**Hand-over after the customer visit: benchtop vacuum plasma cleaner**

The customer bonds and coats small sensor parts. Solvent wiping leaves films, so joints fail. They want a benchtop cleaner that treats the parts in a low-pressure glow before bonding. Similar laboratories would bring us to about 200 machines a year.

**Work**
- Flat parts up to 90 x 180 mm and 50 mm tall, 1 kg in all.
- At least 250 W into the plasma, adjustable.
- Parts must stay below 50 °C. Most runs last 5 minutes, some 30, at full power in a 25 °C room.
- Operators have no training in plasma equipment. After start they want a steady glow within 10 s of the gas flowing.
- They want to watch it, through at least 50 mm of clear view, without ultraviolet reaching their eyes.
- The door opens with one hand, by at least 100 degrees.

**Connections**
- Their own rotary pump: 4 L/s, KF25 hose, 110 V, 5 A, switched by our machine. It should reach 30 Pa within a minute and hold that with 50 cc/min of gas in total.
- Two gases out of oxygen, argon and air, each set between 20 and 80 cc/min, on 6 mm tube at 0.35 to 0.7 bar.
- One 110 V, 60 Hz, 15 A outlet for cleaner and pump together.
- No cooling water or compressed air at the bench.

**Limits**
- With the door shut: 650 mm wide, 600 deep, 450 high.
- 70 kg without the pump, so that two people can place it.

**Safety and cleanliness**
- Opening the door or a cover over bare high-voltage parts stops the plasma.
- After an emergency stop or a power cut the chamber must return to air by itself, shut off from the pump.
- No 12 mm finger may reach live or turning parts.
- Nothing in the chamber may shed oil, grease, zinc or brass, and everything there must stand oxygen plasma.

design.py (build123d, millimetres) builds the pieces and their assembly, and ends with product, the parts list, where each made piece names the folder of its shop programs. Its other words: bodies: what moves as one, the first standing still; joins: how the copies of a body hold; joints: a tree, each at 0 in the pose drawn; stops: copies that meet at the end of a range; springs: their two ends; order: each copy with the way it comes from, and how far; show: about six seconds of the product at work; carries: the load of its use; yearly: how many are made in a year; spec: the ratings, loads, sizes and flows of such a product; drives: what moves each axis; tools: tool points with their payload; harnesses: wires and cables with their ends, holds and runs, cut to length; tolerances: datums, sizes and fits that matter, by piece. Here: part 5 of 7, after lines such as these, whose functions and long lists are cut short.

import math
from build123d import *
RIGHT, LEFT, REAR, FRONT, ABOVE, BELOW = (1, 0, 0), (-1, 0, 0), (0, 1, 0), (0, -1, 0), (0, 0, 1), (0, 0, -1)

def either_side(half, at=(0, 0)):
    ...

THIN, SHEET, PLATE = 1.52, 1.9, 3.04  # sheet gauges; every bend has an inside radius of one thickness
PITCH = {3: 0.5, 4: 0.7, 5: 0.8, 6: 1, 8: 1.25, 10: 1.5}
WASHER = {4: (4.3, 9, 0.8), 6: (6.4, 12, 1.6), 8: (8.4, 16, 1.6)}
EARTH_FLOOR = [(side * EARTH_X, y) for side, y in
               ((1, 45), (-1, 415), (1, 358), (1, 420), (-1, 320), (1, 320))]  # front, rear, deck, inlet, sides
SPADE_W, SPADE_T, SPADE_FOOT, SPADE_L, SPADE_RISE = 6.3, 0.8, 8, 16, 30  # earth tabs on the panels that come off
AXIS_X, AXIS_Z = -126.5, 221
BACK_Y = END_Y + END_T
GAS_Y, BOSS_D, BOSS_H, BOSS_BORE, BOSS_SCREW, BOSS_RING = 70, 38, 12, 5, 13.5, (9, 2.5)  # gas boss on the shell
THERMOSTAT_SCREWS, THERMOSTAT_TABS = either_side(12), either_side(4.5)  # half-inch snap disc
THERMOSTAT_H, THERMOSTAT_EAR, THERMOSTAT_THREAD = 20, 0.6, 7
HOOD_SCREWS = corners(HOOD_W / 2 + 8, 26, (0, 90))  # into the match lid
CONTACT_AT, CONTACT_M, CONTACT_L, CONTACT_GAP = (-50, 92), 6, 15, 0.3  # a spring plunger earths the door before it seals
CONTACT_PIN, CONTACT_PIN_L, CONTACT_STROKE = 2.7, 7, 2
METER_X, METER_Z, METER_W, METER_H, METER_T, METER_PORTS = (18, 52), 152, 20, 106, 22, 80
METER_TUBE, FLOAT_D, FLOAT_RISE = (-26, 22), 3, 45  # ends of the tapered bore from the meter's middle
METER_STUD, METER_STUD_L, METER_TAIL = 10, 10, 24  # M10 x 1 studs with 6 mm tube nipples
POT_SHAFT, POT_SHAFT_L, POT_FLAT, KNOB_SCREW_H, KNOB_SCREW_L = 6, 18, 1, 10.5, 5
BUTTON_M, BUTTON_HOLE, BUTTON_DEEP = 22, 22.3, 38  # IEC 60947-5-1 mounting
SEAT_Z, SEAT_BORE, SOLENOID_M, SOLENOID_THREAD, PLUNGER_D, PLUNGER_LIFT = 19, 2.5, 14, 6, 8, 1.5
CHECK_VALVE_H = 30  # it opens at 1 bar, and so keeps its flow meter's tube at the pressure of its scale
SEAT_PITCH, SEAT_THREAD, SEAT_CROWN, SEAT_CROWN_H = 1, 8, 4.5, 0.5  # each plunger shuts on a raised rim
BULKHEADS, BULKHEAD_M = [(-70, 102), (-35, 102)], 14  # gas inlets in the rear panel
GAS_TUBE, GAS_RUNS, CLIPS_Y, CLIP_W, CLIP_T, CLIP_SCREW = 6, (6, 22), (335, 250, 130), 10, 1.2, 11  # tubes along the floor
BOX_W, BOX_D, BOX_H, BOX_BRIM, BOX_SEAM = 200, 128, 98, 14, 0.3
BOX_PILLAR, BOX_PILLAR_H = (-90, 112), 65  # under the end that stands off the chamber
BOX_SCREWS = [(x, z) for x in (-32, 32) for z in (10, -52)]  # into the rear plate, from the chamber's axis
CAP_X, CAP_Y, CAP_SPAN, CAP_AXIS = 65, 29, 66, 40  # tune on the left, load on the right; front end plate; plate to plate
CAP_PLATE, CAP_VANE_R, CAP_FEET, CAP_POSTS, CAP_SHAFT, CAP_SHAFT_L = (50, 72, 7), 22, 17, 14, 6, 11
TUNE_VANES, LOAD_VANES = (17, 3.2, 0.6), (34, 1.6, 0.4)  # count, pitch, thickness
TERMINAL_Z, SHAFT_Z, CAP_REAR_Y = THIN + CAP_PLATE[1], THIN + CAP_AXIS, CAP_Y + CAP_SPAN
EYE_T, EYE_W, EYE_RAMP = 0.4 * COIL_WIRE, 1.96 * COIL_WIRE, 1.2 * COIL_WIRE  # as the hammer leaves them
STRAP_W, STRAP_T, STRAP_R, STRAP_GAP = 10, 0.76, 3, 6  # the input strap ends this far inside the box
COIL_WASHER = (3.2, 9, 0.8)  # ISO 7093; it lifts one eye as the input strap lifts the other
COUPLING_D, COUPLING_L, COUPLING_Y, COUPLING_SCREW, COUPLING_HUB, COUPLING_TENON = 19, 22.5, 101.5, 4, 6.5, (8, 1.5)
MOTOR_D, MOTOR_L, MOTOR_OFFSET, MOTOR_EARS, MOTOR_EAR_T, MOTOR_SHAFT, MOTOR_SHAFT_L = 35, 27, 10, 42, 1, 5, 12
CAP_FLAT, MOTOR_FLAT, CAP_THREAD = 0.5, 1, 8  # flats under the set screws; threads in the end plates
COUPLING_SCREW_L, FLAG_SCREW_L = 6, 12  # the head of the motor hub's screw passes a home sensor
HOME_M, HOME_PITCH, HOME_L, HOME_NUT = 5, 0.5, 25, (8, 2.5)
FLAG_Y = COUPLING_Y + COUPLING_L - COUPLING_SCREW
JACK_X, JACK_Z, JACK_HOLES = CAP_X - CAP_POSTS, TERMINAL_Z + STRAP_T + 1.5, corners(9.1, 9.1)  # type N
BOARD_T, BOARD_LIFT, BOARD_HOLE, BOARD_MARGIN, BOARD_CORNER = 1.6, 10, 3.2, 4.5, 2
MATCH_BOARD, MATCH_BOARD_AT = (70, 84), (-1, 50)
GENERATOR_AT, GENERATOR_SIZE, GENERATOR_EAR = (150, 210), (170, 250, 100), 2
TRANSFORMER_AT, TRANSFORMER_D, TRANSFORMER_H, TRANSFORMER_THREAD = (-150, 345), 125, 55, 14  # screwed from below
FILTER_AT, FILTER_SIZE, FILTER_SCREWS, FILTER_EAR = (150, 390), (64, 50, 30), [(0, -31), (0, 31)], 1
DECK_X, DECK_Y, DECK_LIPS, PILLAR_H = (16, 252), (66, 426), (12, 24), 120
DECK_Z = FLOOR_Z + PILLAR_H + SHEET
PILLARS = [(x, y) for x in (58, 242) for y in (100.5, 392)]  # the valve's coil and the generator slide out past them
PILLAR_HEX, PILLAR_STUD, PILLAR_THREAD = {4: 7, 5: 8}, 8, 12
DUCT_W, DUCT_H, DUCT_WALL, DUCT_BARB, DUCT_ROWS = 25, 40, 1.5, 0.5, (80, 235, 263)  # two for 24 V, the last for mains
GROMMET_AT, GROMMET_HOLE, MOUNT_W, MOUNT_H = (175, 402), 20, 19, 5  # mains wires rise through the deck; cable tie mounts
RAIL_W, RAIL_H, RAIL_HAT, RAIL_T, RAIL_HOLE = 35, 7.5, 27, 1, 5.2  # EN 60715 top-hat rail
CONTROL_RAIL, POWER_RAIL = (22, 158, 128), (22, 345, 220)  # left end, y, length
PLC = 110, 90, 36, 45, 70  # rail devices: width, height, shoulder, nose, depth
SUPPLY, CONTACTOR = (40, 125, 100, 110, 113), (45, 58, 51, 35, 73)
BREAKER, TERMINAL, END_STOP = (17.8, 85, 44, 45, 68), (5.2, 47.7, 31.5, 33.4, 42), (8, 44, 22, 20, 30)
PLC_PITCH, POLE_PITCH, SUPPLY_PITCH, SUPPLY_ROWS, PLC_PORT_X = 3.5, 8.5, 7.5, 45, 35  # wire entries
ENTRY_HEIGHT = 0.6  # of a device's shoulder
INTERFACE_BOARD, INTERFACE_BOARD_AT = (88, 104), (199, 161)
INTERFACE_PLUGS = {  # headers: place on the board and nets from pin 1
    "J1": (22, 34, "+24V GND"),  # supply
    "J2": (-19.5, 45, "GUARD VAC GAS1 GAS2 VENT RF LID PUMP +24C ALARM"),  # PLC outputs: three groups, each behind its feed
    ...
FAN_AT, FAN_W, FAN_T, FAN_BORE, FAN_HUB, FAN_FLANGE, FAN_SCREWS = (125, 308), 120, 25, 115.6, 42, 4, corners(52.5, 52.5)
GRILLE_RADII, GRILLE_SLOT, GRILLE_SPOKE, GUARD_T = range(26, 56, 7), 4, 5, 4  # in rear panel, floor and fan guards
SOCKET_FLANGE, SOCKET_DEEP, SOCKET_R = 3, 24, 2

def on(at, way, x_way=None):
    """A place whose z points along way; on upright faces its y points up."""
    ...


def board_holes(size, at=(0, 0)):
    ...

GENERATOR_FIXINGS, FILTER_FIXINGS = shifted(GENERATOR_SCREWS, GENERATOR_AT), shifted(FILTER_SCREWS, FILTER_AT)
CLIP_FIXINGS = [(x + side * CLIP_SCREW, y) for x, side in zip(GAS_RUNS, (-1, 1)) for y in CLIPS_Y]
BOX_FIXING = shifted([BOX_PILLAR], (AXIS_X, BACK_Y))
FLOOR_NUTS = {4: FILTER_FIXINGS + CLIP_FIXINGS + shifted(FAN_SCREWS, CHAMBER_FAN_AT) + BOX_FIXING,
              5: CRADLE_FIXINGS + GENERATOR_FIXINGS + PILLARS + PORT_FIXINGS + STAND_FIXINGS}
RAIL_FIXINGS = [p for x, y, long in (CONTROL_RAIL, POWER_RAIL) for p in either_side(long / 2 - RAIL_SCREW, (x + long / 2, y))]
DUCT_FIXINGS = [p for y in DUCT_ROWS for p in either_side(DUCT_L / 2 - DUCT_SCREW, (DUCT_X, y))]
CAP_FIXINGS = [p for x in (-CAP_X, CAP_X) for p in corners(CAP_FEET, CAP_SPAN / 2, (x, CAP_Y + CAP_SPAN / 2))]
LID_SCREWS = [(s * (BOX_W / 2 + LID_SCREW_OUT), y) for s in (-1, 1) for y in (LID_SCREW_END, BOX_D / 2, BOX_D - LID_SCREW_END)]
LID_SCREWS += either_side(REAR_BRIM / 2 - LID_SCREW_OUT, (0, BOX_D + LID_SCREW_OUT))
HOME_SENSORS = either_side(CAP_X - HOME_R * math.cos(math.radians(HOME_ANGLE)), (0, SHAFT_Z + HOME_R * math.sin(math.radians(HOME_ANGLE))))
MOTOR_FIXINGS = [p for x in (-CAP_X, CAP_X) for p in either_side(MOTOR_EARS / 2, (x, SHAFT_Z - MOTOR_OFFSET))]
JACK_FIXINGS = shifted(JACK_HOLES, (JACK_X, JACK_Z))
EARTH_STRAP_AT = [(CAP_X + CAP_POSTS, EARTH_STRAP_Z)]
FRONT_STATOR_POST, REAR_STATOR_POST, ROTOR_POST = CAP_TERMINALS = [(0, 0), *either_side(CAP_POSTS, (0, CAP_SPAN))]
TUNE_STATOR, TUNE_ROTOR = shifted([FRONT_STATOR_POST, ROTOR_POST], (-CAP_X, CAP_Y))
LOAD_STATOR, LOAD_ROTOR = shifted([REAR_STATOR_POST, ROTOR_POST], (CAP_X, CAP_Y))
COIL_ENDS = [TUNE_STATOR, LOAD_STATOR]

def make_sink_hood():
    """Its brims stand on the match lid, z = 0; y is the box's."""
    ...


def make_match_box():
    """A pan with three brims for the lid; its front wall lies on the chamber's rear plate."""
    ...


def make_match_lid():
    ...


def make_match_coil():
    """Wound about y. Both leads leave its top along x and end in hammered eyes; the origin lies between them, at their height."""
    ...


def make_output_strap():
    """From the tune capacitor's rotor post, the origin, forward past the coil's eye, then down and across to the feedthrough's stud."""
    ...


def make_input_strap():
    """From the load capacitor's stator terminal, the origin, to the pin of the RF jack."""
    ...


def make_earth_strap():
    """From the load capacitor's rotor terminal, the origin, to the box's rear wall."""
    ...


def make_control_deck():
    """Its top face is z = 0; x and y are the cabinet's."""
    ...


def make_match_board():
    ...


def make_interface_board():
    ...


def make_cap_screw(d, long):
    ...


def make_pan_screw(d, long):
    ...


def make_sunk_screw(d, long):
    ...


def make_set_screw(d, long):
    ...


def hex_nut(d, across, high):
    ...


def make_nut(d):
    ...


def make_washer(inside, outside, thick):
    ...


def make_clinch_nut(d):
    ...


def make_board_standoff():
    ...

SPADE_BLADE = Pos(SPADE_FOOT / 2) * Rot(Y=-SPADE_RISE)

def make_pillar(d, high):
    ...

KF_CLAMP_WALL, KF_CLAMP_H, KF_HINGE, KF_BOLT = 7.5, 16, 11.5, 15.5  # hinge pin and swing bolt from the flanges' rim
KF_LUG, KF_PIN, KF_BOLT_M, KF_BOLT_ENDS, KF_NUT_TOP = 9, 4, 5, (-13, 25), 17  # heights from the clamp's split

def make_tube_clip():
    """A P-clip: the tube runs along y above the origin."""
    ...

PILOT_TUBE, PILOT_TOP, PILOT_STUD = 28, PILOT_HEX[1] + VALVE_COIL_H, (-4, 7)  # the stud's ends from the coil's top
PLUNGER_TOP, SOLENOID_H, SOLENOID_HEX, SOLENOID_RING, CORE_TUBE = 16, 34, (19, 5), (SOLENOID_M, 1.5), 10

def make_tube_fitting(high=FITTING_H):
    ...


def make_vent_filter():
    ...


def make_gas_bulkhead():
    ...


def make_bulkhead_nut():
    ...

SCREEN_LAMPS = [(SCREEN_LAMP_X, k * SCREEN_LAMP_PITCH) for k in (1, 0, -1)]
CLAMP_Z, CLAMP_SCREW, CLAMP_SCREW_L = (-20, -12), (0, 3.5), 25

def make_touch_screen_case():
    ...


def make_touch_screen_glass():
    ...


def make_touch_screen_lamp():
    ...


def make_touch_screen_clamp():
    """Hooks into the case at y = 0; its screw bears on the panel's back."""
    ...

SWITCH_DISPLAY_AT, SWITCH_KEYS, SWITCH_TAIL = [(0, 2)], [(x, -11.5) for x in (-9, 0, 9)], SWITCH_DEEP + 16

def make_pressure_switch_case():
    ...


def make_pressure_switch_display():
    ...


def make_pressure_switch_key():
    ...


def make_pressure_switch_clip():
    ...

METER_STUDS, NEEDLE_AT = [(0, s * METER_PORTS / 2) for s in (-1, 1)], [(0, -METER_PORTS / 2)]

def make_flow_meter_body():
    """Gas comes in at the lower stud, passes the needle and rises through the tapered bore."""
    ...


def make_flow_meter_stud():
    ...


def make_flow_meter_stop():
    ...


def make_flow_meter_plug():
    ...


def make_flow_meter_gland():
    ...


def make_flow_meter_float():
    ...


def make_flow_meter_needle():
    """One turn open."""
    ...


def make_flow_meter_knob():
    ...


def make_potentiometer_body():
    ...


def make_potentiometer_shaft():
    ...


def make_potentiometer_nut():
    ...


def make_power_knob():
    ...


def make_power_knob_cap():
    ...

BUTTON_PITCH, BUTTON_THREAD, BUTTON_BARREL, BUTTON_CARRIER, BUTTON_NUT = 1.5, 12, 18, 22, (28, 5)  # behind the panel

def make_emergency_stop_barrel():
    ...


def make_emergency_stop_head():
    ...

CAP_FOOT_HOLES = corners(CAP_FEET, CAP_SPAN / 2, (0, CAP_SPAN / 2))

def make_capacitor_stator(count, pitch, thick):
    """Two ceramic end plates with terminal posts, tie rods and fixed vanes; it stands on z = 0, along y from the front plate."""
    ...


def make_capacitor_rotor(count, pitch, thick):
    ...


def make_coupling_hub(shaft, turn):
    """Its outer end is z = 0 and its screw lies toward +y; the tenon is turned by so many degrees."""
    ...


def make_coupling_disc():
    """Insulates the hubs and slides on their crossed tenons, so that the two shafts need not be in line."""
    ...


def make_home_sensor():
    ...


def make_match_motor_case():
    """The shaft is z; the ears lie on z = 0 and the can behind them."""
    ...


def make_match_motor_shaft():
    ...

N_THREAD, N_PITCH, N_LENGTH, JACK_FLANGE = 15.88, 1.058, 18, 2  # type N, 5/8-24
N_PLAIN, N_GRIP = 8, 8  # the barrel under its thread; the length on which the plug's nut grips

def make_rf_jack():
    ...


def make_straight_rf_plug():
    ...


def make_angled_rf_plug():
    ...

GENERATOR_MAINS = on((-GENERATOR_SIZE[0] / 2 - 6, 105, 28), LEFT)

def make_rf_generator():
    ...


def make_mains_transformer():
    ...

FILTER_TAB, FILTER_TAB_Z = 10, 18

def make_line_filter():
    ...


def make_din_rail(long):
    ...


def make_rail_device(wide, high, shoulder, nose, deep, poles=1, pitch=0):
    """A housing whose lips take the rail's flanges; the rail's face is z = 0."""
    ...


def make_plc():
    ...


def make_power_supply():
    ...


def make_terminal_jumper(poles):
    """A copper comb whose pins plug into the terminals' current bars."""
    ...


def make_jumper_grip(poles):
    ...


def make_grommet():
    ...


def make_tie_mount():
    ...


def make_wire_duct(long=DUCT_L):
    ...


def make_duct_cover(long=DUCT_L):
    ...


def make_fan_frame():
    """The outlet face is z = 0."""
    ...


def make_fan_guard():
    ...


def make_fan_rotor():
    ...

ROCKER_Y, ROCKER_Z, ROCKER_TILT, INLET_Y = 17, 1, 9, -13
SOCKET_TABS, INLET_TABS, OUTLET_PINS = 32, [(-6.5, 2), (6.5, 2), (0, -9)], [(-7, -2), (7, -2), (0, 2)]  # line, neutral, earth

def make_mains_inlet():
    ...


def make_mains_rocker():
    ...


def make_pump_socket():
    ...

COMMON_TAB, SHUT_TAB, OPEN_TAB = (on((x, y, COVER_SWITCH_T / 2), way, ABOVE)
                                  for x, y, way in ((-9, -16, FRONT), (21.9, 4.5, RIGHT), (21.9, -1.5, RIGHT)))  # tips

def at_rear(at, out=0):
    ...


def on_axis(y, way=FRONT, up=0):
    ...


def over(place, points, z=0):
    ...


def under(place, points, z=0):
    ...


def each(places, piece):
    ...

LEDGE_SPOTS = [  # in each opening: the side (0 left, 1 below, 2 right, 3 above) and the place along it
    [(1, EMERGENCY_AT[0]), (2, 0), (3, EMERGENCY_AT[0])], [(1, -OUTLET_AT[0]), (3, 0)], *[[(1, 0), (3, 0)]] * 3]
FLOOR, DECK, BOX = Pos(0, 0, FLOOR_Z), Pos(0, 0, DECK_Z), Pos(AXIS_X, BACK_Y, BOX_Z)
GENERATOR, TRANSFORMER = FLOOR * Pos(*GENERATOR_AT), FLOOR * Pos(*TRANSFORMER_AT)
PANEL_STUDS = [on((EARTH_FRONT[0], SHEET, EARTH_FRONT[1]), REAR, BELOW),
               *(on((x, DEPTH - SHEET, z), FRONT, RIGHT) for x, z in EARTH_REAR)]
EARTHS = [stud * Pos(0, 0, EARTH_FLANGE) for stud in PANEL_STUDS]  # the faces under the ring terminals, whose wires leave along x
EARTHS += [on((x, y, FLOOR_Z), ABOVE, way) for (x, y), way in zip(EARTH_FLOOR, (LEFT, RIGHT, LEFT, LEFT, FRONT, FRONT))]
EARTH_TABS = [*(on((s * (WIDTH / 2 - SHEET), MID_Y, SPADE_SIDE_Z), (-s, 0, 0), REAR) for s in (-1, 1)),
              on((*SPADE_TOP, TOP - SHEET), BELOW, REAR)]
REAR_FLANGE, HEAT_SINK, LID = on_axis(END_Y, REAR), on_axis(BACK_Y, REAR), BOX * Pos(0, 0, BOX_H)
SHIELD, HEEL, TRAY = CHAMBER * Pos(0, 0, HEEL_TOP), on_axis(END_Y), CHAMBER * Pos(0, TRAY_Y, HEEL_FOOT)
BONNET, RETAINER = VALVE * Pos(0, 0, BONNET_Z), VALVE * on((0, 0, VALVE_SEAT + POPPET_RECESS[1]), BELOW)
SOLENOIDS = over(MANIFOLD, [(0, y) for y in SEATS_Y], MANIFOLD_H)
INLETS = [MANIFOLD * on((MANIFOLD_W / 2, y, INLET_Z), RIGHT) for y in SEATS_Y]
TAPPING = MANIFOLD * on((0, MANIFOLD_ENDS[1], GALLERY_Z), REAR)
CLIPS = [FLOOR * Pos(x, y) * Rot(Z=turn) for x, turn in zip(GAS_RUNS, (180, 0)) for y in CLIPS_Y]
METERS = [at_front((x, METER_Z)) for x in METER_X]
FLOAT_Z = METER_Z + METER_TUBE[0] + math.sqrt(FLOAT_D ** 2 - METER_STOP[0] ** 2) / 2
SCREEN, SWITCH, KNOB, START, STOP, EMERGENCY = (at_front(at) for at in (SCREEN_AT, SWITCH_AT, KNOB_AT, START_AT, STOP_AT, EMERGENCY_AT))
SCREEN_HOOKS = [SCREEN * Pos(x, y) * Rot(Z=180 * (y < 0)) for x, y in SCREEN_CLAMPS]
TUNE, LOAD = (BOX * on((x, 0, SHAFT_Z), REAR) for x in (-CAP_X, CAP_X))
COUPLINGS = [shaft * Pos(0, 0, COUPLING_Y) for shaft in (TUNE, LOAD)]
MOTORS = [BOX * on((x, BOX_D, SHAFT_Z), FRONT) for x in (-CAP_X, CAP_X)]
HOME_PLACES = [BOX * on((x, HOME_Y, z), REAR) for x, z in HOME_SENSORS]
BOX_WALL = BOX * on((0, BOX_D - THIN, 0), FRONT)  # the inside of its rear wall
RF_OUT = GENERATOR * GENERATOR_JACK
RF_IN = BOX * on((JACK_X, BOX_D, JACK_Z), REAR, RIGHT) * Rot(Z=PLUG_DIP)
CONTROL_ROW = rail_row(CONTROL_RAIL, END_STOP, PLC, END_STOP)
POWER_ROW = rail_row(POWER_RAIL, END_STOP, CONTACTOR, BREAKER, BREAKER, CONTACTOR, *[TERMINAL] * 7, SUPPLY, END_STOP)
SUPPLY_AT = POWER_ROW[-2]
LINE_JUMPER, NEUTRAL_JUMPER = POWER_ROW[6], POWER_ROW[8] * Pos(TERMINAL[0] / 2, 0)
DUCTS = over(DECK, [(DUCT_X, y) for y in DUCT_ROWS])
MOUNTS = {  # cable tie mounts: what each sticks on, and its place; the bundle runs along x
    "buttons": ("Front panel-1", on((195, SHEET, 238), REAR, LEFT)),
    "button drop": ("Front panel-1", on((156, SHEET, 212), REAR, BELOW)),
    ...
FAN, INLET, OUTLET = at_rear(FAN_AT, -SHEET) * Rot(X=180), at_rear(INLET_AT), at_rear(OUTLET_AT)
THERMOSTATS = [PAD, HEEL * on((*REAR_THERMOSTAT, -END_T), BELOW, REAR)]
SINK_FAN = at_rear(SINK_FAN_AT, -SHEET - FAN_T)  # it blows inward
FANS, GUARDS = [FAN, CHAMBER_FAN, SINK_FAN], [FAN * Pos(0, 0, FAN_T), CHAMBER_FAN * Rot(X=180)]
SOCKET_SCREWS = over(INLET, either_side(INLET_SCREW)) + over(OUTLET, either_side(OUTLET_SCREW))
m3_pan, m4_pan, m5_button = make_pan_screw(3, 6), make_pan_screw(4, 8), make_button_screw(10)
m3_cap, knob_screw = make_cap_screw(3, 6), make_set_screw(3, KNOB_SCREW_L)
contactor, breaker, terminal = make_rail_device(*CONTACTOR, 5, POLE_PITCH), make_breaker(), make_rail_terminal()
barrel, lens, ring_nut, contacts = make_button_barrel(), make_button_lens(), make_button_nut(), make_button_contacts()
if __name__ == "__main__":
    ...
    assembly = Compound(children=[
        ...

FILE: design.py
        *each([place * Pos(0, 0, SOLENOID_H) for place in SOLENOIDS] + [BONNET * Pos(0, 0, PILOT_TOP)], make_nut(CORE_TUBE)),  # Coil nut
        *each(INLETS[:2], make_tube_fitting(CHECK_VALVE_H)),  # Check valve
        TAPPING * make_tube_fitting(),  # Tapping fitting-1
        INLETS[2] * make_vent_filter(),  # Vent filter-1
        *each([at_rear(at) for at in BULKHEADS], make_gas_bulkhead()),  # Gas bulkhead
        *each([at_rear(at, -SHEET) * Rot(X=180) for at in BULKHEADS], make_bulkhead_nut()),  # Gas bulkhead nut
        *each(CLIPS, make_tube_clip()),  # Tube clip
        *each(over(FLOOR, CLIP_FIXINGS, 2 * CLIP_T), m4_pan),  # Clip screw

        SCREEN * make_touch_screen_case(),  # Touch screen case-1
        SCREEN * make_touch_screen_glass(),  # Touch screen glass-1
        *each(over(SCREEN, SCREEN_LAMPS), make_touch_screen_lamp()),  # Touch screen LED
        *each(SCREEN_HOOKS, make_touch_screen_clamp()),  # Touch screen clamp
        *each([p for hook in SCREEN_HOOKS for p in under(hook, [CLAMP_SCREW], -SHEET - CLAMP_SCREW_L)],
              make_pan_screw(3, CLAMP_SCREW_L)),  # Touch screen screw
        SWITCH * make_pressure_switch_case(),  # Pressure switch case-1
        SWITCH * make_pressure_switch_display(),  # Pressure switch display-1
        *each(over(SWITCH, SWITCH_KEYS), make_pressure_switch_key()),  # Pressure switch key
        SWITCH * make_pressure_switch_clip(),  # Pressure switch clip-1
        *each(METERS, make_flow_meter_body()),  # Flow meter body
        *each([p for meter in METERS for p in over(meter, METER_STUDS)], make_flow_meter_stud()),  # Flow meter stud
        *each([meter * on((0, METER_TUBE[1], METER_T / 2), REAR) for meter in METERS], make_flow_meter_stop()),  # Flow meter stop
        *each([meter * on((0, METER_H / 2, METER_T / 2), REAR) for meter in METERS], make_flow_meter_plug()),  # Flow meter plug
        *each([p for meter in METERS for p in over(meter, NEEDLE_AT, METER_T)], make_flow_meter_gland()),  # Flow meter gland
        *each([p for meter in METERS for p in over(meter, NEEDLE_AT)], make_flow_meter_needle()),  # Flow meter needle
        *each([p for meter in METERS for p in over(meter, NEEDLE_AT)], make_flow_meter_knob()),  # Flow meter knob
        *each([Pos(x, -METER_T / 2, FLOAT_Z) for x in METER_X], make_flow_meter_float()),  # Flow meter float
        *each([p for meter in METERS for p in under(meter, METER_STUDS, -SHEET)], make_nut(METER_STUD)),  # Flow meter nut
        KNOB * make_potentiometer_body(),  # Potentiometer-1
        KNOB * make_potentiometer_shaft(),  # Potentiometer shaft-1
        KNOB * make_potentiometer_nut(),  # Potentiometer nut-1
        KNOB * make_power_knob(),  # Power knob-1
        KNOB * make_power_knob_cap(),  # Power knob cap-1
        KNOB * on((0, POT_FLAT - POT_SHAFT / 2 - KNOB_SCREW_L, KNOB_SCREW_H), FRONT) * knob_screw,  # Knob set screw-1
        START * barrel,  # Start button bezel-1
        START * lens,  # Start button lens-1
        START * ring_nut,  # Start button nut-1
        START * contacts,  # Start button contacts-1
        STOP * barrel,  # Stop button bezel-1
        STOP * lens,  # Stop button lens-1
        STOP * ring_nut,  # Stop button nut-1
        STOP * contacts,  # Stop button contacts-1
        EMERGENCY * make_emergency_stop_barrel(),  # Emergency stop bezel-1
        EMERGENCY * make_emergency_stop_head(),  # Emergency stop head-1
        EMERGENCY * ring_nut,  # Emergency stop nut-1
        EMERGENCY * contacts,  # Emergency stop contacts-1

        BOX * make_match_box(),  # Match box-1
        *each(over(FLOOR, BOX_FIXING), make_pillar(4, BOX_PILLAR_H)),  # Match box pillar
        *each(over(BOX, [BOX_PILLAR], THIN), m4_pan),  # Pillar screw
        LID * make_match_lid(),  # Match lid-1
        *each(under(BOX, LID_SCREWS, BOX_H - THIN) + over(BOX_WALL, MOTOR_FIXINGS + JACK_FIXINGS) + under(BOX_WALL, EARTH_STRAP_AT, -THIN)
              + under(LID, HOOD_SCREWS), make_clinch_nut(3)),  # Clinch nut M3
        *each(over(LID, LID_SCREWS, THIN), m3_pan),  # Lid screw
        LID * Pos(0, 0, THIN) * make_sink_hood(),  # Sink hood-1
        *each(over(LID, HOOD_SCREWS, 2 * THIN), m3_pan),  # Hood screw
        *each(under(on_axis(BACK_Y + THIN), BOX_SCREWS), m5_button),  # Match box screw
        BOX * Pos(-CAP_X, CAP_Y, THIN) * make_capacitor_stator(*TUNE_VANES),  # Tune capacitor stator-1
        TUNE * Pos(0, 0, CAP_Y) * make_capacitor_rotor(*TUNE_VANES),  # Tune capacitor rotor-1
        BOX * Pos(CAP_X, CAP_Y, THIN) * make_capacitor_stator(*LOAD_VANES),  # Load capacitor stator-1
        LOAD * Pos(0, 0, CAP_Y) * make_capacitor_rotor(*LOAD_VANES),  # Load capacitor rotor-1
        *each(under(BOX, CAP_FIXINGS), m3_pan),  # Capacitor screw
        *each(COUPLINGS, make_coupling_hub(CAP_SHAFT, 0)),  # Coupling hub
        *each(COUPLINGS, make_coupling_disc()),  # Coupling disc
        *each([p * Pos(0, 0, COUPLING_L) * Rot(Y=180) for p in COUPLINGS], make_coupling_hub(MOTOR_SHAFT, 90)),  # Coupling motor hub
        *each(over(BOX, either_side(CAP_X, (0, COUPLING_Y + COUPLING_SCREW)), SHAFT_Z + CAP_SHAFT / 2 - CAP_FLAT + COUPLING_SCREW_L),
              make_set_screw(3, COUPLING_SCREW_L)),  # Coupling set screw
        *each(over(BOX, either_side(CAP_X, (0, FLAG_Y)), SHAFT_Z + MOTOR_SHAFT / 2 - MOTOR_FLAT + FLAG_SCREW_L),
              make_cap_screw(3, FLAG_SCREW_L)),  # Flag screw
        *each(HOME_PLACES, make_home_sensor()),  # Home sensor
        *each(over(BOX_WALL, HOME_SENSORS) + under(BOX_WALL, HOME_SENSORS, -THIN), hex_nut(HOME_M, *HOME_NUT)),  # Home sensor nut
        *each(MOTORS, make_match_motor_case()),  # Match motor case
        *each(MOTORS, make_match_motor_shaft()),  # Match motor shaft
        *each(under(BOX_WALL, MOTOR_FIXINGS, -THIN - MOTOR_EAR_T), m3_pan),  # Motor screw with thread lock
        *each(under(BOX_WALL, [(JACK_X, JACK_Z)], -THIN), make_rf_jack()),  # RF jack
        *each(under(BOX_WALL, JACK_FIXINGS, -THIN - JACK_FLANGE), m3_pan),  # Jack screw
        BOX * Pos(0, CAP_Y + CAP_SPAN / 2, TERMINAL_Z + STRAP_T + EYE_T / 2) * make_match_coil(),  # Match coil-1
        BOX * Pos(*TUNE_STATOR, TERMINAL_Z) * make_washer(*COIL_WASHER),  # Match coil washer-1
        *each(over(BOX, COIL_ENDS, TERMINAL_Z + STRAP_T + EYE_T), make_cap_screw(3, 8)),  # Match coil screw
        BOX * Pos(*TUNE_ROTOR, TERMINAL_Z) * make_output_strap(),  # Output strap-1
        BOX * Pos(*LOAD_STATOR, TERMINAL_Z) * make_input_strap(),  # Input strap-1
        BOX * Pos(*LOAD_ROTOR, TERMINAL_Z) * make_earth_strap(),  # Earth strap-1
        *each(over(BOX, [TUNE_ROTOR, LOAD_ROTOR], TERMINAL_Z + STRAP_T)
              + over(BOX_WALL, EARTH_STRAP_AT, STRAP_T), m3_cap),  # Terminal screw
        *each(under(BOX_WALL, board_holes(MATCH_BOARD, MATCH_BOARD_AT))
              + over(DECK, board_holes(INTERFACE_BOARD, INTERFACE_BOARD_AT), -SHEET), make_board_standoff()),  # Board standoff
        BOX_WALL * Pos(*MATCH_BOARD_AT, -BOARD_LIFT) * Rot(Y=180) * make_match_board(),  # Match board-1
        DECK * Pos(*INTERFACE_BOARD_AT, BOARD_LIFT - SHEET) * make_interface_board(),  # Interface board-1
        *each(under(BOX_WALL, board_holes(MATCH_BOARD, MATCH_BOARD_AT), -BOARD_LIFT - BOARD_T)
              + over(DECK, board_holes(INTERFACE_BOARD, INTERFACE_BOARD_AT), BOARD_LIFT - SHEET + BOARD_T), m3_pan),  # Board screw

        GENERATOR * make_rf_generator(),  # RF generator-1
        *each(over(FLOOR, GENERATOR_FIXINGS, GENERATOR_EAR), m5_button),  # Generator screw
        RF_OUT * make_straight_rf_plug(),  # Straight RF plug-1
        RF_IN * make_angled_rf_plug(),  # Angled RF plug-1
        TRANSFORMER * make_mains_transformer(),  # Mains transformer-1
        *each(under(FLOOR, [TRANSFORMER_AT], -PLATE), make_washer(*WASHER[6])),  # Transformer washer
        *each(under(FLOOR, [TRANSFORMER_AT], -PLATE - WASHER[6][2]), make_cap_screw(6, 16)),  # Transformer screw
        FLOOR * Pos(*FILTER_AT) * make_line_filter(),  # Line filter-1
        *each(over(FLOOR, FILTER_FIXINGS, FILTER_EAR), m4_pan),  # Line filter screw
        *each(over(FLOOR, PILLARS), make_pillar(5, PILLAR_H)),  # Deck pillar
        DECK * make_control_deck(),  # Control deck-1
        *each(over(DECK, PILLARS), m5_button),  # Deck screw
        DECK * Pos(*CONTROL_RAIL[:2]) * make_din_rail(CONTROL_RAIL[2]),  # Control DIN rail-1
        DECK * Pos(*POWER_RAIL[:2]) * make_din_rail(POWER_RAIL[2]),  # Power DIN rail-1
        *each(over(DECK, RAIL_FIXINGS, RAIL_T), m4_pan),  # Rail screw
        *each([CONTROL_ROW[0], CONTROL_ROW[-1], POWER_ROW[0], POWER_ROW[-1]], make_rail_device(*END_STOP, 0)),  # Rail end stop
        CONTROL_ROW[1] * make_plc(),  # PLC-1
        POWER_ROW[1] * contactor,  # Main contactor-1
        POWER_ROW[2] * breaker,  # Generator breaker-1
        POWER_ROW[3] * breaker,  # Pump breaker-1
        POWER_ROW[4] * contactor,  # Pump contactor-1
        *each(POWER_ROW[5:10], terminal),  # Rail terminal
        *each(POWER_ROW[10:12], terminal),  # Earth terminal
        LINE_JUMPER * make_terminal_jumper(3),  # Line jumper-1
        LINE_JUMPER * make_jumper_grip(3),  # Line jumper grip-1
        NEUTRAL_JUMPER * make_terminal_jumper(2),  # Neutral jumper-1
        NEUTRAL_JUMPER * make_jumper_grip(2),  # Neutral jumper grip-1
        SUPPLY_AT * make_power_supply(),  # Power supply-1
        *each(DUCTS, make_wire_duct()),  # Wire duct
        *each(DUCTS, make_duct_cover()),  # Wire duct cover
        DECK * Pos(*GROMMET_AT) * make_grommet(),  # Grommet-1
        *each([place for _, place in MOUNTS.values()], make_tie_mount()),  # Tie mount
        *each(over(DECK, DUCT_FIXINGS, DUCT_WALL), m4_pan),  # Duct screw
        *each(FANS, make_fan_frame()),  # Fan frame
        *each(FANS, make_fan_rotor()),  # Fan rotor
        *each(GUARDS, make_fan_guard()),  # Fan guard
        *each(under(FAN, FAN_SCREWS, -SHEET) + over(SINK_FAN, FAN_SCREWS, FAN_T + SHEET), make_pan_screw(4, 35)),  # Fan screw
        *each(over(GUARDS[0], FAN_SCREWS, GUARD_T) + under(SINK_FAN, FAN_SCREWS), make_nut(4)),  # Fan nut
        *each(over(GUARDS[1], FAN_SCREWS, GUARD_T), make_cap_screw(4, 35)),  # Chamber fan screw
        INLET * make_mains_inlet(),  # Mains inlet-1
        INLET * Pos(0, ROCKER_Y, ROCKER_Z) * Rot(Y=ROCKER_TILT) * make_mains_rocker(),  # Mains rocker-1
        OUTLET * make_pump_socket(),  # Pump socket-1
        *each([p * Pos(0, 0, SOCKET_FLANGE) for p in SOCKET_SCREWS], make_sunk_screw(3, 10)),  # Socket screw
        *each([p * Pos(0, 0, -SHEET) * Rot(X=180) for p in SOCKET_SCREWS], make_nut(3)),  # Socket nut
    ])


# ======== Product

def made(folder, material, finish, **more):
    return {"folder": folder, "material": material, "finish": finish, **more}


def unit(name, material, finish, grams, *threads):
    return {"bought": name, "material": material, "finish": finish, "grams": grams, **({"threads": list(threads)} if threads else {})}


def standard(name, material=None, finish=None):
    return {"bought": name, **({"material": material, "finish": finish} if material else {})}


def stainless(name):
    return standard(name, "stainless steel 316", "stainless")


def vented_screw(d, long, grams):
    return unit(f"vented socket head cap screw M{d} x {long}, for vacuum", "stainless steel 316", "stainless", grams,
                thread(True, d, PITCH[d], 0, -long))


def o_ring(ring):
    return standard("ORING {}x{}".format(*ring), "rubber FKM", "black rubber")


def thread(male, d, pitch, z0, z1, place=Pos()):
    return {"male": male, "d": d, "pitch": pitch, "from": point(place, z=z0), "to": point(place, z=z1)}


def point(place, x=0, y=0, z=0):
    return [round(v, 3) for v in (place * Pos(x, y, z)).position]


def seal_faces(*points):
    return {"general": "ISO 2768-mK", "features": [{"at": list(at), "place": 0.05, "ra": 0.8} for at in points]}


def under_ring(ring, z, y=0):
    return sum(ring) / 2, y, z


def copies(name, first, last=None):
    """Copies first to last of a piece; with one number, the first so many."""
    return [f"{name}-{k}" for k in (range(first, last + 1) if last else range(1, first + 1))]


def mounts(*names):
    return [f"Tie mount-{list(MOUNTS).index(name) + 1}" for name in names]


def put(what, way=None, travel=30):
    return {"put": [what] if isinstance(what, str) else what, **({"from": list(way), "travel": travel} if way else {})}


def lead(what, *path):
    """A step that comes in by several straight moves, given from its place outward."""
    return {**put(what), "path": [list(move) for move in path]}


def earth_nuts(first, last, *path):
    return [lead(copies(f"Earth {part}", first, last), *path) for part in ("lock washer", "nut")]


def group(name, *steps):
    return {"group": name, "steps": list(steps)}


def joint(name, kind, at, axis, span=None, **more):
    return {"name": name, "type": kind, "on": "cabinet", "moves": name, "at": list(at), "axis": list(axis),
            **({"range": list(span)} if span else {}), **more}


def drive(name, fixed, moving, rated, peak, speed):
    return {"joint": name, "by": [fixed, moving], "rated": rated, "peak": peak, "speed": speed, "brake": False}


def pillar_piece(d, high, grams):
    sold = f"male-female hexagon standoff M{d} x {high} + {PILLAR_STUD}, {PILLAR_HEX[d]} across flats, steel"
    return unit(sold, "zinc steel", "zinc steel", grams,
                thread(True, d, PITCH[d], 0, -PILLAR_STUD), thread(False, d, PITCH[d], high, high - PILLAR_THREAD))


def solenoid_pieces(name, sold):
    return {f"{name} valve stem": unit(sold, "stainless steel 304", "stainless", 30,
                                       thread(True, SOLENOID_M, SEAT_PITCH, 0, -SOLENOID_THREAD),
                                       thread(True, CORE_TUBE, 1, SOLENOID_H - 2, SOLENOID_H + 6)),
            f"{name} valve coil": unit(sold, "copper in epoxy", "black plastic", 55),
            f"{name} valve plunger": unit(sold, "stainless steel 430", "stainless", 10)}


def clamp_pieces(name, size, grams):
    sold, bolt = f"hinged vacuum clamp {name} with swing bolt and wing nut", on((size[0] / 2 + KF_BOLT, 0, 0), FRONT)
    return {f"{name} clamp": unit(sold, "aluminium", "aluminium", grams), f"{name} clamp jaw": unit(sold, "aluminium", "aluminium", grams),
            f"{name} clamp bolt": unit(sold, "zinc steel", "zinc steel", 8,
                                       thread(True, KF_BOLT_M, PITCH[KF_BOLT_M], KF_BOLT_M, KF_BOLT_ENDS[1], bolt)),
            f"{name} wing nut": unit(sold, "zinc steel", "zinc steel", 6,
                                     thread(False, KF_BOLT_M, PITCH[KF_BOLT_M], KF_LUG, KF_NUT_TOP, bolt))}


def clamp_steps(name, k, size, place, *way_in, bolt_from=-45):
    """One half is hooked under the flanges, the jaw is swung over them, and the bolt draws both shut."""
    x, y, z = (axis.direction for axis in (place.x_axis, place.y_axis, place.z_axis))
    swing = {"at": point(place, -size[0] / 2 - KF_HINGE), "axis": list(-z), "angle": 60}
    return [lead(f"{name} clamp-{k}", y * (size[0] / 2 + 1.5), *way_in),
            {**lead(f"{name} clamp jaw-{k}", z * -9, y * -20, (0, 0, 300)), "turn": swing},
            lead(f"{name} clamp bolt-{k}", x * 13, y * bolt_from), put(f"{name} wing nut-{k}", -y, 25)]


STEEL, VACUUM_STEEL, ALUMINIUM, BENT_ALUMINIUM = "mild steel S235", "stainless steel 316L", "aluminium 6061-T6", "aluminium 5052-H32"
BLACK, OFF_WHITE, GREY = "#1b1b1e paint", "#dcd8d0 paint", "#a9a7a1 paint"
FOOT = "levelling foot M10 x 40, rubber base 40 x 23, 150 kg"
HINGE = "cast butt hinge 40 x 40 x 5, polished stainless, 2 screws M5 a leaf, 20 kg a pair"
PILOT = "valve solenoid with vacuum-tight core tube M30 x 1, 120 N over 6 mm when warm, 24 V DC, 65 W to pull, 6 W to hold"
SOLENOID = "screw-in solenoid valve 2/2, M14 x 1, 24 V DC 3 W, spring shut, FKM seals"
VENT_SOLENOID = "screw-in solenoid valve 2/2, M14 x 1, 24 V DC 3 W, spring open, FKM seals"  # a stop or a power cut vents the chamber
METER = "acrylic flow meter with needle valve, 10 to 100 cc/min, 106 long, for 6 mm tube"
TOUCH = "touch panel 4.3 inch, 138 x 86, cut-out 131 x 79, 24 V 4 W"
PRESSURE = "digital pressure switch 0 to -101 kPa, 31 x 31, with panel clip, 24 V 1 W"
POT = "rotary potentiometer 24 mm, 10k linear, D shaft 18, M8"
POWER_KNOB = "fluted control knob 27 x 19, skirt 40, for shaft 6 mm"
START_BUTTON = "industrial push button 22 mm, momentary, 1 NO, lit green 24 V"
STOP_BUTTON = "industrial push button 22 mm, momentary, 1 NC, lit red 24 V"
MUSHROOM = "emergency stop button 22 mm, low 40 mm head, twist release, 2 NC"
TUNE_CAP, LOAD_CAP = "air variable capacitor 20 to 220 pF, 2.5 kV, ceramic ends", "air variable capacitor 40 to 1000 pF, 1 kV, ceramic ends"
STEPPER = "geared stepper motor 24 V 4 W, 1:85, can 35 mm, shaft 5 mm, 0.1 N m"
OLDHAM = "Oldham coupling 19 x 22.5, bores 6 and 5, with insulating acetal disc, 1 mm offset, 1 degree, 1.7 N m"
DOOR_SWITCH = "inductive sensor M12 x 50 with nut, flush, 4 mm on all metals, PNP 24 V, plug M8"
HOME_SWITCH = "inductive sensor M5 x 25 with two nuts, flush, 1.5 mm, PNP 24 V, with lead"
AXIAL_FAN = "axial fan 120 x 120 x 25 with brushless motor, 24 V 4 W, 135 m3/h"
THERMOSTAT = "snap-disc thermostat KSD301 with bracket, opens at 60 C, 10 A, 6.3 mm tabs"
ENTRY = "IEC appliance inlet C20 with 2-pole circuit breaker switch 15 A, screwed"
JUMPER = "plug-in jumper for rail terminals, {} poles, 24 A"
MICROSWITCH = "snap-action microswitch V3, plunger, 5 A 250 V, tabs 4.8"
BULKHEAD = "bulkhead compression union, 6 mm tube, M14 x 1, stainless"
PIRANI_GAUGE = "vacuum gauge KF16, Pirani, 24 V 1 W"
PLUNGER = "spring plunger M6 x 15 with pin, stroke 2, 3 to 9 N, stainless, with locking patch"
MOTOR_CONTACTOR = "contactor 3-pole 9 A with 1 NO, coil 24 V DC"
DUCT = "wide-slot wire duct 25 x 40, 220 long"
KF16_RING = "KF16 centring ring, stainless, with screen and FKM O-ring 18 x 5"
KF25_RING = "KF25 centring ring, stainless, with FKM O-ring 28 x 5"
KF25_SCREEN = "KF25 centring ring, stainless, with coarse screen and FKM O-ring 28 x 5"
CAP_THREADS = [thread(False, 3, PITCH[3], 0, CAP_THREAD, Pos(*at)) for at in CAP_FOOT_HOLES]
CAP_THREADS += [thread(False, 3, PITCH[3], 0, -CAP_THREAD, Pos(*at, CAP_PLATE[1])) for at in CAP_TERMINALS]
BARREL_THREAD = thread(True, BUTTON_M, BUTTON_PITCH, -1, -BUTTON_THREAD)
RING_NUT_THREAD = thread(False, BUTTON_M, BUTTON_PITCH, -SHEET, -SHEET - BUTTON_NUT[1])
N_PLUG_THREAD = thread(False, N_THREAD, N_PITCH, N_LENGTH - N_GRIP, N_LENGTH)
PANELS = ["Front panel-1", "Rear panel-1", "Side panel-1", "Side panel-2", "Top panel-1"]
OPENING_TUBES = [  # round each opening: left, below, right, above
    ("Post-1", "Bottom rail-1", "Post-2", "Top rail-1"),
    ("Post-3", "Bottom rail-3", "Post-4", "Top rail-2"),
    ("Post-4", "Bottom side rail-1", "Post-1", "Top side rail-1"),
    ("Post-2", "Bottom side rail-2", "Post-3", "Top side rail-2"),
    ("Top side rail-1", "Top rail-1", "Top side rail-2", "Top rail-2"),
]
TAB_TUBES = [(tubes[k], tubes[(k + 1) % 4]) for tubes in OPENING_TUBES for k in range(4)]

LEDGE_TUBES = [tubes[side] for tubes, spots in zip(OPENING_TUBES, LEDGE_SPOTS) for side, _ in spots]
FLOOR_STUDS = copies("Floor earth stud", len(EARTH_FLOOR))
FLOOR_INSERTS = FLOOR_STUDS + [nut for d, at in FLOOR_NUTS.items() for nut in copies(f"Clinch nut M{d}", len(at))]
DECK_NUTS = copies("Clinch nut M4", len(FLOOR_NUTS[4]) + 1, len(FLOOR_NUTS[4] + RAIL_FIXINGS + DUCT_FIXINGS))
DECK_INSERTS = DECK_NUTS + copies("Board standoff", 5, 8)
LID_NUTS = copies("Clinch nut M3", 18, 17 + len(HOOD_SCREWS))
CONTROL_DEVICES = ["Rail end stop-1", "PLC-1", "Rail end stop-2"]
POWER_DEVICES = ["Rail end stop-3", "Main contactor-1", "Generator breaker-1", "Pump breaker-1", "Pump contactor-1",
                 *copies("Rail terminal", 5), *copies("Earth terminal", 2), "Power supply-1", "Rail end stop-4"]
BUTTONS = {"start": ("Start button", "lens", START), "stop": ("Stop button", "lens", STOP),
           "emergency stop": ("Emergency stop", "head", EMERGENCY)}
GAS_VALVES, FAN_NAMES = ("gas valve 1", "gas valve 2", "vent valve"), ("fan", "chamber fan", "sink fan")
GAS_VALVE_PARTS = [[f"{name} valve {part}-{k}" for part in ("stem", "coil", "plunger")]
                   for name, k in (("Solenoid", 1), ("Solenoid", 2), ("Vent", 1))]
COUPLING_PARTS = [[f"Coupling {part}-{k}" for part in ("hub", "disc", "motor hub")] for k in (1, 2)]
TRAY_TOP = point(TRAY, z=THIN)
IN_CHAMBER = [AXIS_X, GAS_Y, AXIS_Z]
DOOR_OPEN, CONTACT_OUT = 115, CONTACT_STROKE - CONTACT_GAP


# ======== Wires and tubes

def wire_end(copy, by, place, pins=(), **more):
    """Wires leave along the place's z; pins are numbered from 1."""
    spread = {"pins": {str(k): point(place, *at) for k, at in enumerate(pins, 1)}} if pins else {}
    return {"on": copy, "by": by, "at": point(place), "out": list(place.z_axis.direction), "row": list(place.x_axis.direction),
            **spread, **more}


def behind(place, at, deep):
    return under(place, [at], -deep)[0]


def rail_end(copy, size, way, x=0, pitch=POLE_PITCH):
    place = dict(zip(CONTROL_DEVICES + POWER_DEVICES, CONTROL_ROW + POWER_ROW))[copy]
    return wire_end(copy, "ferrule", place * on((x, way[1] * size[1] / 2, ENTRY_HEIGHT * size[2]), way, RIGHT), pitch=pitch)


def terminals(way, *names):
    row = dict(zip(("L1", "L2", "L3", "N1", "N2", "PE1", "PE2"), POWER_DEVICES[5:]))
    return {name: rail_end(row[name], TERMINAL, way) for name in names}


def supply_end(way):
    return wire_end("Power supply-1", "ferrule", SUPPLY_AT * Pos(0, way[1] * SUPPLY_ROWS, SUPPLY[4]), pitch=SUPPLY_PITCH)


def filter_end(way):
    return wire_end("Line filter-1", "spade 6.3",
                    FLOOR * Pos(*FILTER_AT) * on((way[0] * (FILTER_SIZE[0] / 2 + FILTER_TAB), 0, FILTER_TAB_Z), way),
                    either_side(FILTER_TAB))


def earth_end(k):
    stud, seat = (copies("Earth stud", len(PANEL_STUDS)) + FLOOR_STUDS)[k - 1], EARTHS[k - 1]
    return {"on": stud, "by": "ring M4", "at": point(seat), "out": list(seat.x_axis.direction), "row": list(seat.z_axis.direction)}


def thermostat_end(k):
    return wire_end(f"Chamber thermostat-{k}", "spade 6.3", THERMOSTATS[k - 1] * Pos(0, 0, THERMOSTAT_H), THERMOSTAT_TABS)


def switch_ends(k, place):
    return {name: wire_end(f"Cover switch-{k}", "spade 4.8", place * tab) for name, tab in (("common", COMMON_TAB), ("open", OPEN_TAB))}


def header(ref, board="Interface board-1", **more):
    return {ref: {"board": board, "ref": ref, **more}}


def from_header(ref, targets, plugs=INTERFACE_PLUGS, size="AWG22"):
    """A wire from each pin of a header, in turn: 0 V is black, 24 V red, and what is switched or measured violet."""
    return [[net, f"{ref}.{k}", target, f"{size} {'black' if net == 'GND' else 'red' if net[0] == '+' else 'violet'}", AMPS.get(net, 0.2)]
            for k, (net, target) in enumerate(zip(plugs[ref][2].split(), targets), 1)]


def pins(end, count):
    return [f"{end}.{k}" for k in range(1, count + 1)]


def mains(mm2, amps, *links):
    return [[net, a, b, f"{mm2} mm2 " + {"N": "white", "PE": "green-yellow"}.get(net, "black"), 0 if net == "PE" else amps]
            for net, a, b in map(str.split, links)]


def fork(at, along):
    return {"at": list(at), "along": list(along)}


def tied(name, bundle):
    _, mount = MOUNTS[name]
    return {"tie": mounts(name)[0], **fork(point(mount, z=MOUNT_H + bundle / 2), mount.x_axis.direction)}


def ducted(k, *via):
    return {"via": list(via), "in": f"Wire duct-{k}", "dressed": True}


def dressed(*via):
    return {"via": list(via), "dressed": True}


def wrapped(*via):
    return {"via": list(via), "cover": "spiral"}


def harness(name, after, ends, runs, wires=(), holds=None, cable=None):
    a, b = list(ends)[:2]
    return {"name": name, "after": after, "ends": ends, "holds": holds or {}, "runs": runs, "wires": list(wires),
            "cables": [{**cable, "from": a, "to": b}] if cable else []}


def clipped(first, last):
    return {f"c{k - first + 1}": {"by": f"Tube clip-{k}", **fork(point(CLIPS[k - 1], z=CLIP_T + GAS_TUBE / 2), FRONT)}
            for k in range(first, last + 1)}


def tied_to_duct(x):
    """A tube that rises before the front duct, tied to its finger at x."""
    return {"tie": {"tie": "Wire duct-1", **fork((x, DUCT_ROWS[0] - (DUCT_W + GAS_TUBE) / 2 - DUCT_BARB, DECK_Z + 0.6 * DUCT_H), ABOVE)}}


def gas_tube(name, after, start, end, run, holds=None):
    ends = {key: wire_end(copy, "fitting", place) for key, (copy, place) in zip("ab", (start, end))}
    return harness(name, after, ends, [["a", *run, "b"]], holds=holds, cable={"kind": "FEP hose 6x4", "d": GAS_TUBE})


# Supplies
#   110 V 60 Hz, 11 A: inlet with its 15 A breaker switch, line filter, rail terminals, main contactor and 24 V supply, in 2.5 mm2.
#   110 V, 5 A: rail terminals, 10 A breaker, and from there in 1.5 mm2 pump contactor and pump socket.
#   110 V, 5 A: main contactor, 6 A breaker, and from there in 1.5 mm2 autotransformer and, at 220 V, 2.5 A, RF generator.
#   24 V DC, 5 A: rail supply to the interface board; 2.5 A fuse for the controls, 3 A fuse for contactors and valves.
#   13.56 MHz, 300 W: generator, RF lead, jack, load capacitor, coil, tune capacitor, feedthrough, electrode;
#     back by tray, shelf, heel, rear plate and match box.
# Interlocks: two channels, of which each alone stops the RF
#   1. Start latches RUN; stop and emergency stop break it. RUN passes the top panel's switch, the match lid's switch and the door's
#      relay, and as GUARD feeds the main contactor and the PLC's outputs for valves and RF: with a cover or the door open
#      the generator has no mains.
#   2. The PLC's output RF passes both thermostats and the pressure switch's relay, and works the relay that enables the generator.
#   The pump's output is fed by LID, ahead of the door's relay: the pump runs on behind the shut vacuum valve while samples are changed,
#     and stop, emergency stop and both covers still drop its contactor.
#   The alarm lamp's output is fed from the 24 V, so that it can light after a stop. The vent valve opens when its output drops.
# Loads and inputs
#   Potentiometer: the generator's set point, 0 V at its anticlockwise end. Touch screen: 24 V, and the serial lead. Harness: instruments.
#   Vacuum, gas and vent valves: PLC outputs through the interface board. Chamber fan: on with the 24 V. Harness: chamber.
#   Pirani gauge: analogue input. Match board: 24 V, forward and reflected power, and TUNED to the PLC, which ends a run that
#     is not matched in 5 s. Sink fan: on with the 24 V. Harness: gauge and match.
#   Rear fan: on with the 24 V. It and each switch, motor and home sensor have their own leads.
AMPS = {"+24V": 2.5, "+24C": 0.5, "+24P": 1, "SAFE": 1, "RUN": 0.7, "TOP": 0.7, "LID": 0.7, "GUARD": 0.7, "GND": 0.5, "VALVE": 0.25}
ON_DECK, AT_LAST, OVER_DUCTS = "Board screw-8", "@rear panel", "Wire duct cover-3"  # the steps after which wires are laid
CORE_COLOURS = "white", "brown", "green", "yellow", "grey", "pink"  # DIN 47100
PANEL_EARTHS = ("Left", 8, [90, [-246, 285, 130]]), ("Right", 9, [90, [246, 285, 130]]), ("Top", 3, [120, [20, 440, 350]])  # stud, run
HARNESSES = [
    harness("Mains inlet", AT_LAST,
            {"inlet": wire_end("Mains inlet-1", "spade 6.3", behind(INLET, (0, 0), SOCKET_TABS), [(x, -y) for x, y in INLET_TABS]),
             "filter": filter_end(RIGHT), "earth": earth_end(7)},
            [dressed("inlet", 0, "y"), dressed("y", 0, "filter"), dressed("y", 0, [212, 420, 100], "earth")],
            mains(2.5, 11, "L inlet.1 filter.1", "N inlet.2 filter.2", "PE inlet.3 earth.1"), {"y": fork((223, 394, 122), BELOW)}),
    harness("Mains riser", AT_LAST,
            {"filter": filter_end(LEFT), "earth": earth_end(6),
             "socket": wire_end("Pump socket-1", "spade 6.3", behind(OUTLET, (0, 0), SOCKET_TABS), [(x, -y) for x, y in OUTLET_PINS]),
             "pump": rail_end("Pump contactor-1", CONTACTOR, REAR), **terminals(REAR, "L2", "N1", "N2", "PE1", "PE2")},
            [dressed("filter", 0, [72, 390, 97], [72, 392, 126], [175, 400, 126], "low"),
             dressed("earth", 0, [204, 358, 90], [196, 360, 130], [178, 396, 140], "low"),
             dressed("socket", 0, [150, 396, 146], "low"), dressed("low", 0, "high"), dressed("high", 0, [140, 396, 238], "pump"),
             dressed("high", 0, "L2"), dressed("high", 0, "N1"), dressed("high", 0, "N2"), dressed("high", 0, "PE1"),
             dressed("high", 0, "PE2")],
            mains(2.5, 11, "L filter.1 L2.1", "N filter.2 N1.1", "PE earth.1 PE1.1")
            + mains(1.5, 5, "PUMP_L pump.1 socket.1", "N N2.1 socket.2", "PE PE2.1 socket.3"),
            {"low": fork((*GROMMET_AT, DECK_Z - 30), ABOVE), "high": fork((*GROMMET_AT, DECK_Z + 7), ABOVE)}),
    harness("Contactor feed", ON_DECK, {**terminals(FRONT, "L1"), "main": rail_end("Main contactor-1", CONTACTOR, FRONT, -POLE_PITCH)},
            [ducted(3, "L1", 0, [152, 292, 229], [150, 267, 229], [50, 267, 229], [50, 290, 232], "main")], mains(2.5, 5, "L L1.1 main.1")),
    harness("Generator link", ON_DECK,
            {"main": rail_end("Main contactor-1", CONTACTOR, REAR, -POLE_PITCH), "breaker": rail_end("Generator breaker-1", BREAKER, REAR)},
            [dressed("main", 0, [66, 417, 237], "breaker")], mains(2.5, 5, "MAIN main.1 breaker.1")),
    harness("Pump feed", ON_DECK, {**terminals(REAR, "L1"), "breaker": rail_end("Pump breaker-1", BREAKER, REAR)},
            [dressed("L1", 0, [150, 400, 224], [126, 420, 228], "breaker")], mains(2.5, 5, "L L1.1 breaker.1")),
    harness("Pump link", ON_DECK,
            {"breaker": rail_end("Pump breaker-1", BREAKER, FRONT), "contactor": rail_end("Pump contactor-1", CONTACTOR, FRONT)},
            [dressed("breaker", 0, [118, 282, 237], "contactor")], mains(1.5, 5, "PUMP_FEED breaker.1 contactor.1")),
    harness("Supply feed", ON_DECK, {**terminals(FRONT, "L3", "N1", "PE1"), "supply": supply_end(REAR)},
            [dressed("L3", 0, "y"), dressed("N1", 0, "y"), dressed("PE1", 0, "y"), wrapped("y", 80, "tie"),
             dressed("tie", 0, [184, 390, 345], [200, 390, 360], "supply")],
            mains(2.5, 1, "L L3.1 supply.1", "N N1.1 supply.2", "PE PE1.1 supply.3"),
            {"y": fork((175, 300, 250), ABOVE), "tie": tied("supply feed", 9)}),
    harness("Generator feed", AT_LAST,
            {**terminals(FRONT, "N2", "PE2"), "breaker": rail_end("Generator breaker-1", BREAKER, FRONT),
             "transformer": wire_end("Mains transformer-1", "lead",
                                     TRANSFORMER * on((TRANSFORMER_D / 2, 0, TRANSFORMER_H / 2), RIGHT), pitch=3.5),
             "generator": wire_end("RF generator-1", "ferrule", GENERATOR * GENERATOR_MAINS, pitch=SUPPLY_PITCH)},
            [dressed("N2", 0, "y1"), dressed("PE2", 0, "y1"), ducted(3, "y1", 0, [170, 260, 216], "y2"),
             ducted(3, "breaker", 0, [90, 280, 218], [88, 261, 216], "y2"),
             dressed("y2", 0, [0, 260, 216], [-16, 296, 200], "tie"), dressed("tie", 0, "y3"), dressed("y3", 0, "transformer"),
             dressed("y3", 0, [-10, 305, 108], "generator")],
            mains(1.5, 5, "RF_110 breaker.1 transformer.1", "N N2.1 transformer.2")
            + mains(1.5, 2.5, "RF_220 transformer.3 generator.1", "N transformer.4 generator.2", "PE PE2.1 generator.3"),
            {"y1": fork((170, 282, 216), FRONT), "y2": fork((60, 260, 216), LEFT), "tie": tied("generator feed", 6.5),
             "y3": fork((-18, 302, 135), BELOW)}),
    harness("Front panel earth", "@front panel", {"floor": earth_end(4), "panel": earth_end(1)}, [["floor", 145, "panel"]],
            mains(2.5, 0, "PE floor.1 panel.1")),
    harness("Rear panel earth", AT_LAST, {"floor": earth_end(5), "panel": earth_end(2)}, [["floor", 145, "panel"]],
            mains(2.5, 0, "PE floor.1 panel.1")),
    *[harness(f"{name} panel earth", AT_LAST,
              {"stud": earth_end(stud),
               "panel": wire_end(f"Earth tab-{k}", "spade 6.3", EARTH_TABS[k - 1] * SPADE_BLADE * on((SPADE_L, 0, SPADE_T / 2), RIGHT))},
              [["stud", *run, "panel"]], mains(2.5, 0, "PE stud.1 panel.1"))
      for k, (name, stud, run) in enumerate(PANEL_EARTHS, 1)],

    harness("24 V feed", AT_LAST, {**header("J1"), "supply": supply_end(FRONT)},
            [{"via": ["J1", 145, [226, 215, 256], [238, 275, 262], "tie", 100, [230, 298, 350], "supply"], "cover": "twisted"}],
            from_header("J1", pins("supply", 2), size="AWG18"), {"tie": tied("24 V", 4.5)}),
    harness("PLC inputs", ON_DECK, {**header("J8", keyed="label"), "plc": rail_end("PLC-1", PLC, FRONT, 1.5 * PLC_PITCH, PLC_PITCH)},
            [ducted(1, "J8", 0, [176, 112, 238], [170, 98, 230], [168, 84, 230], [92, 84, 230], "plc")],
            from_header("J8", pins("plc", 10))),
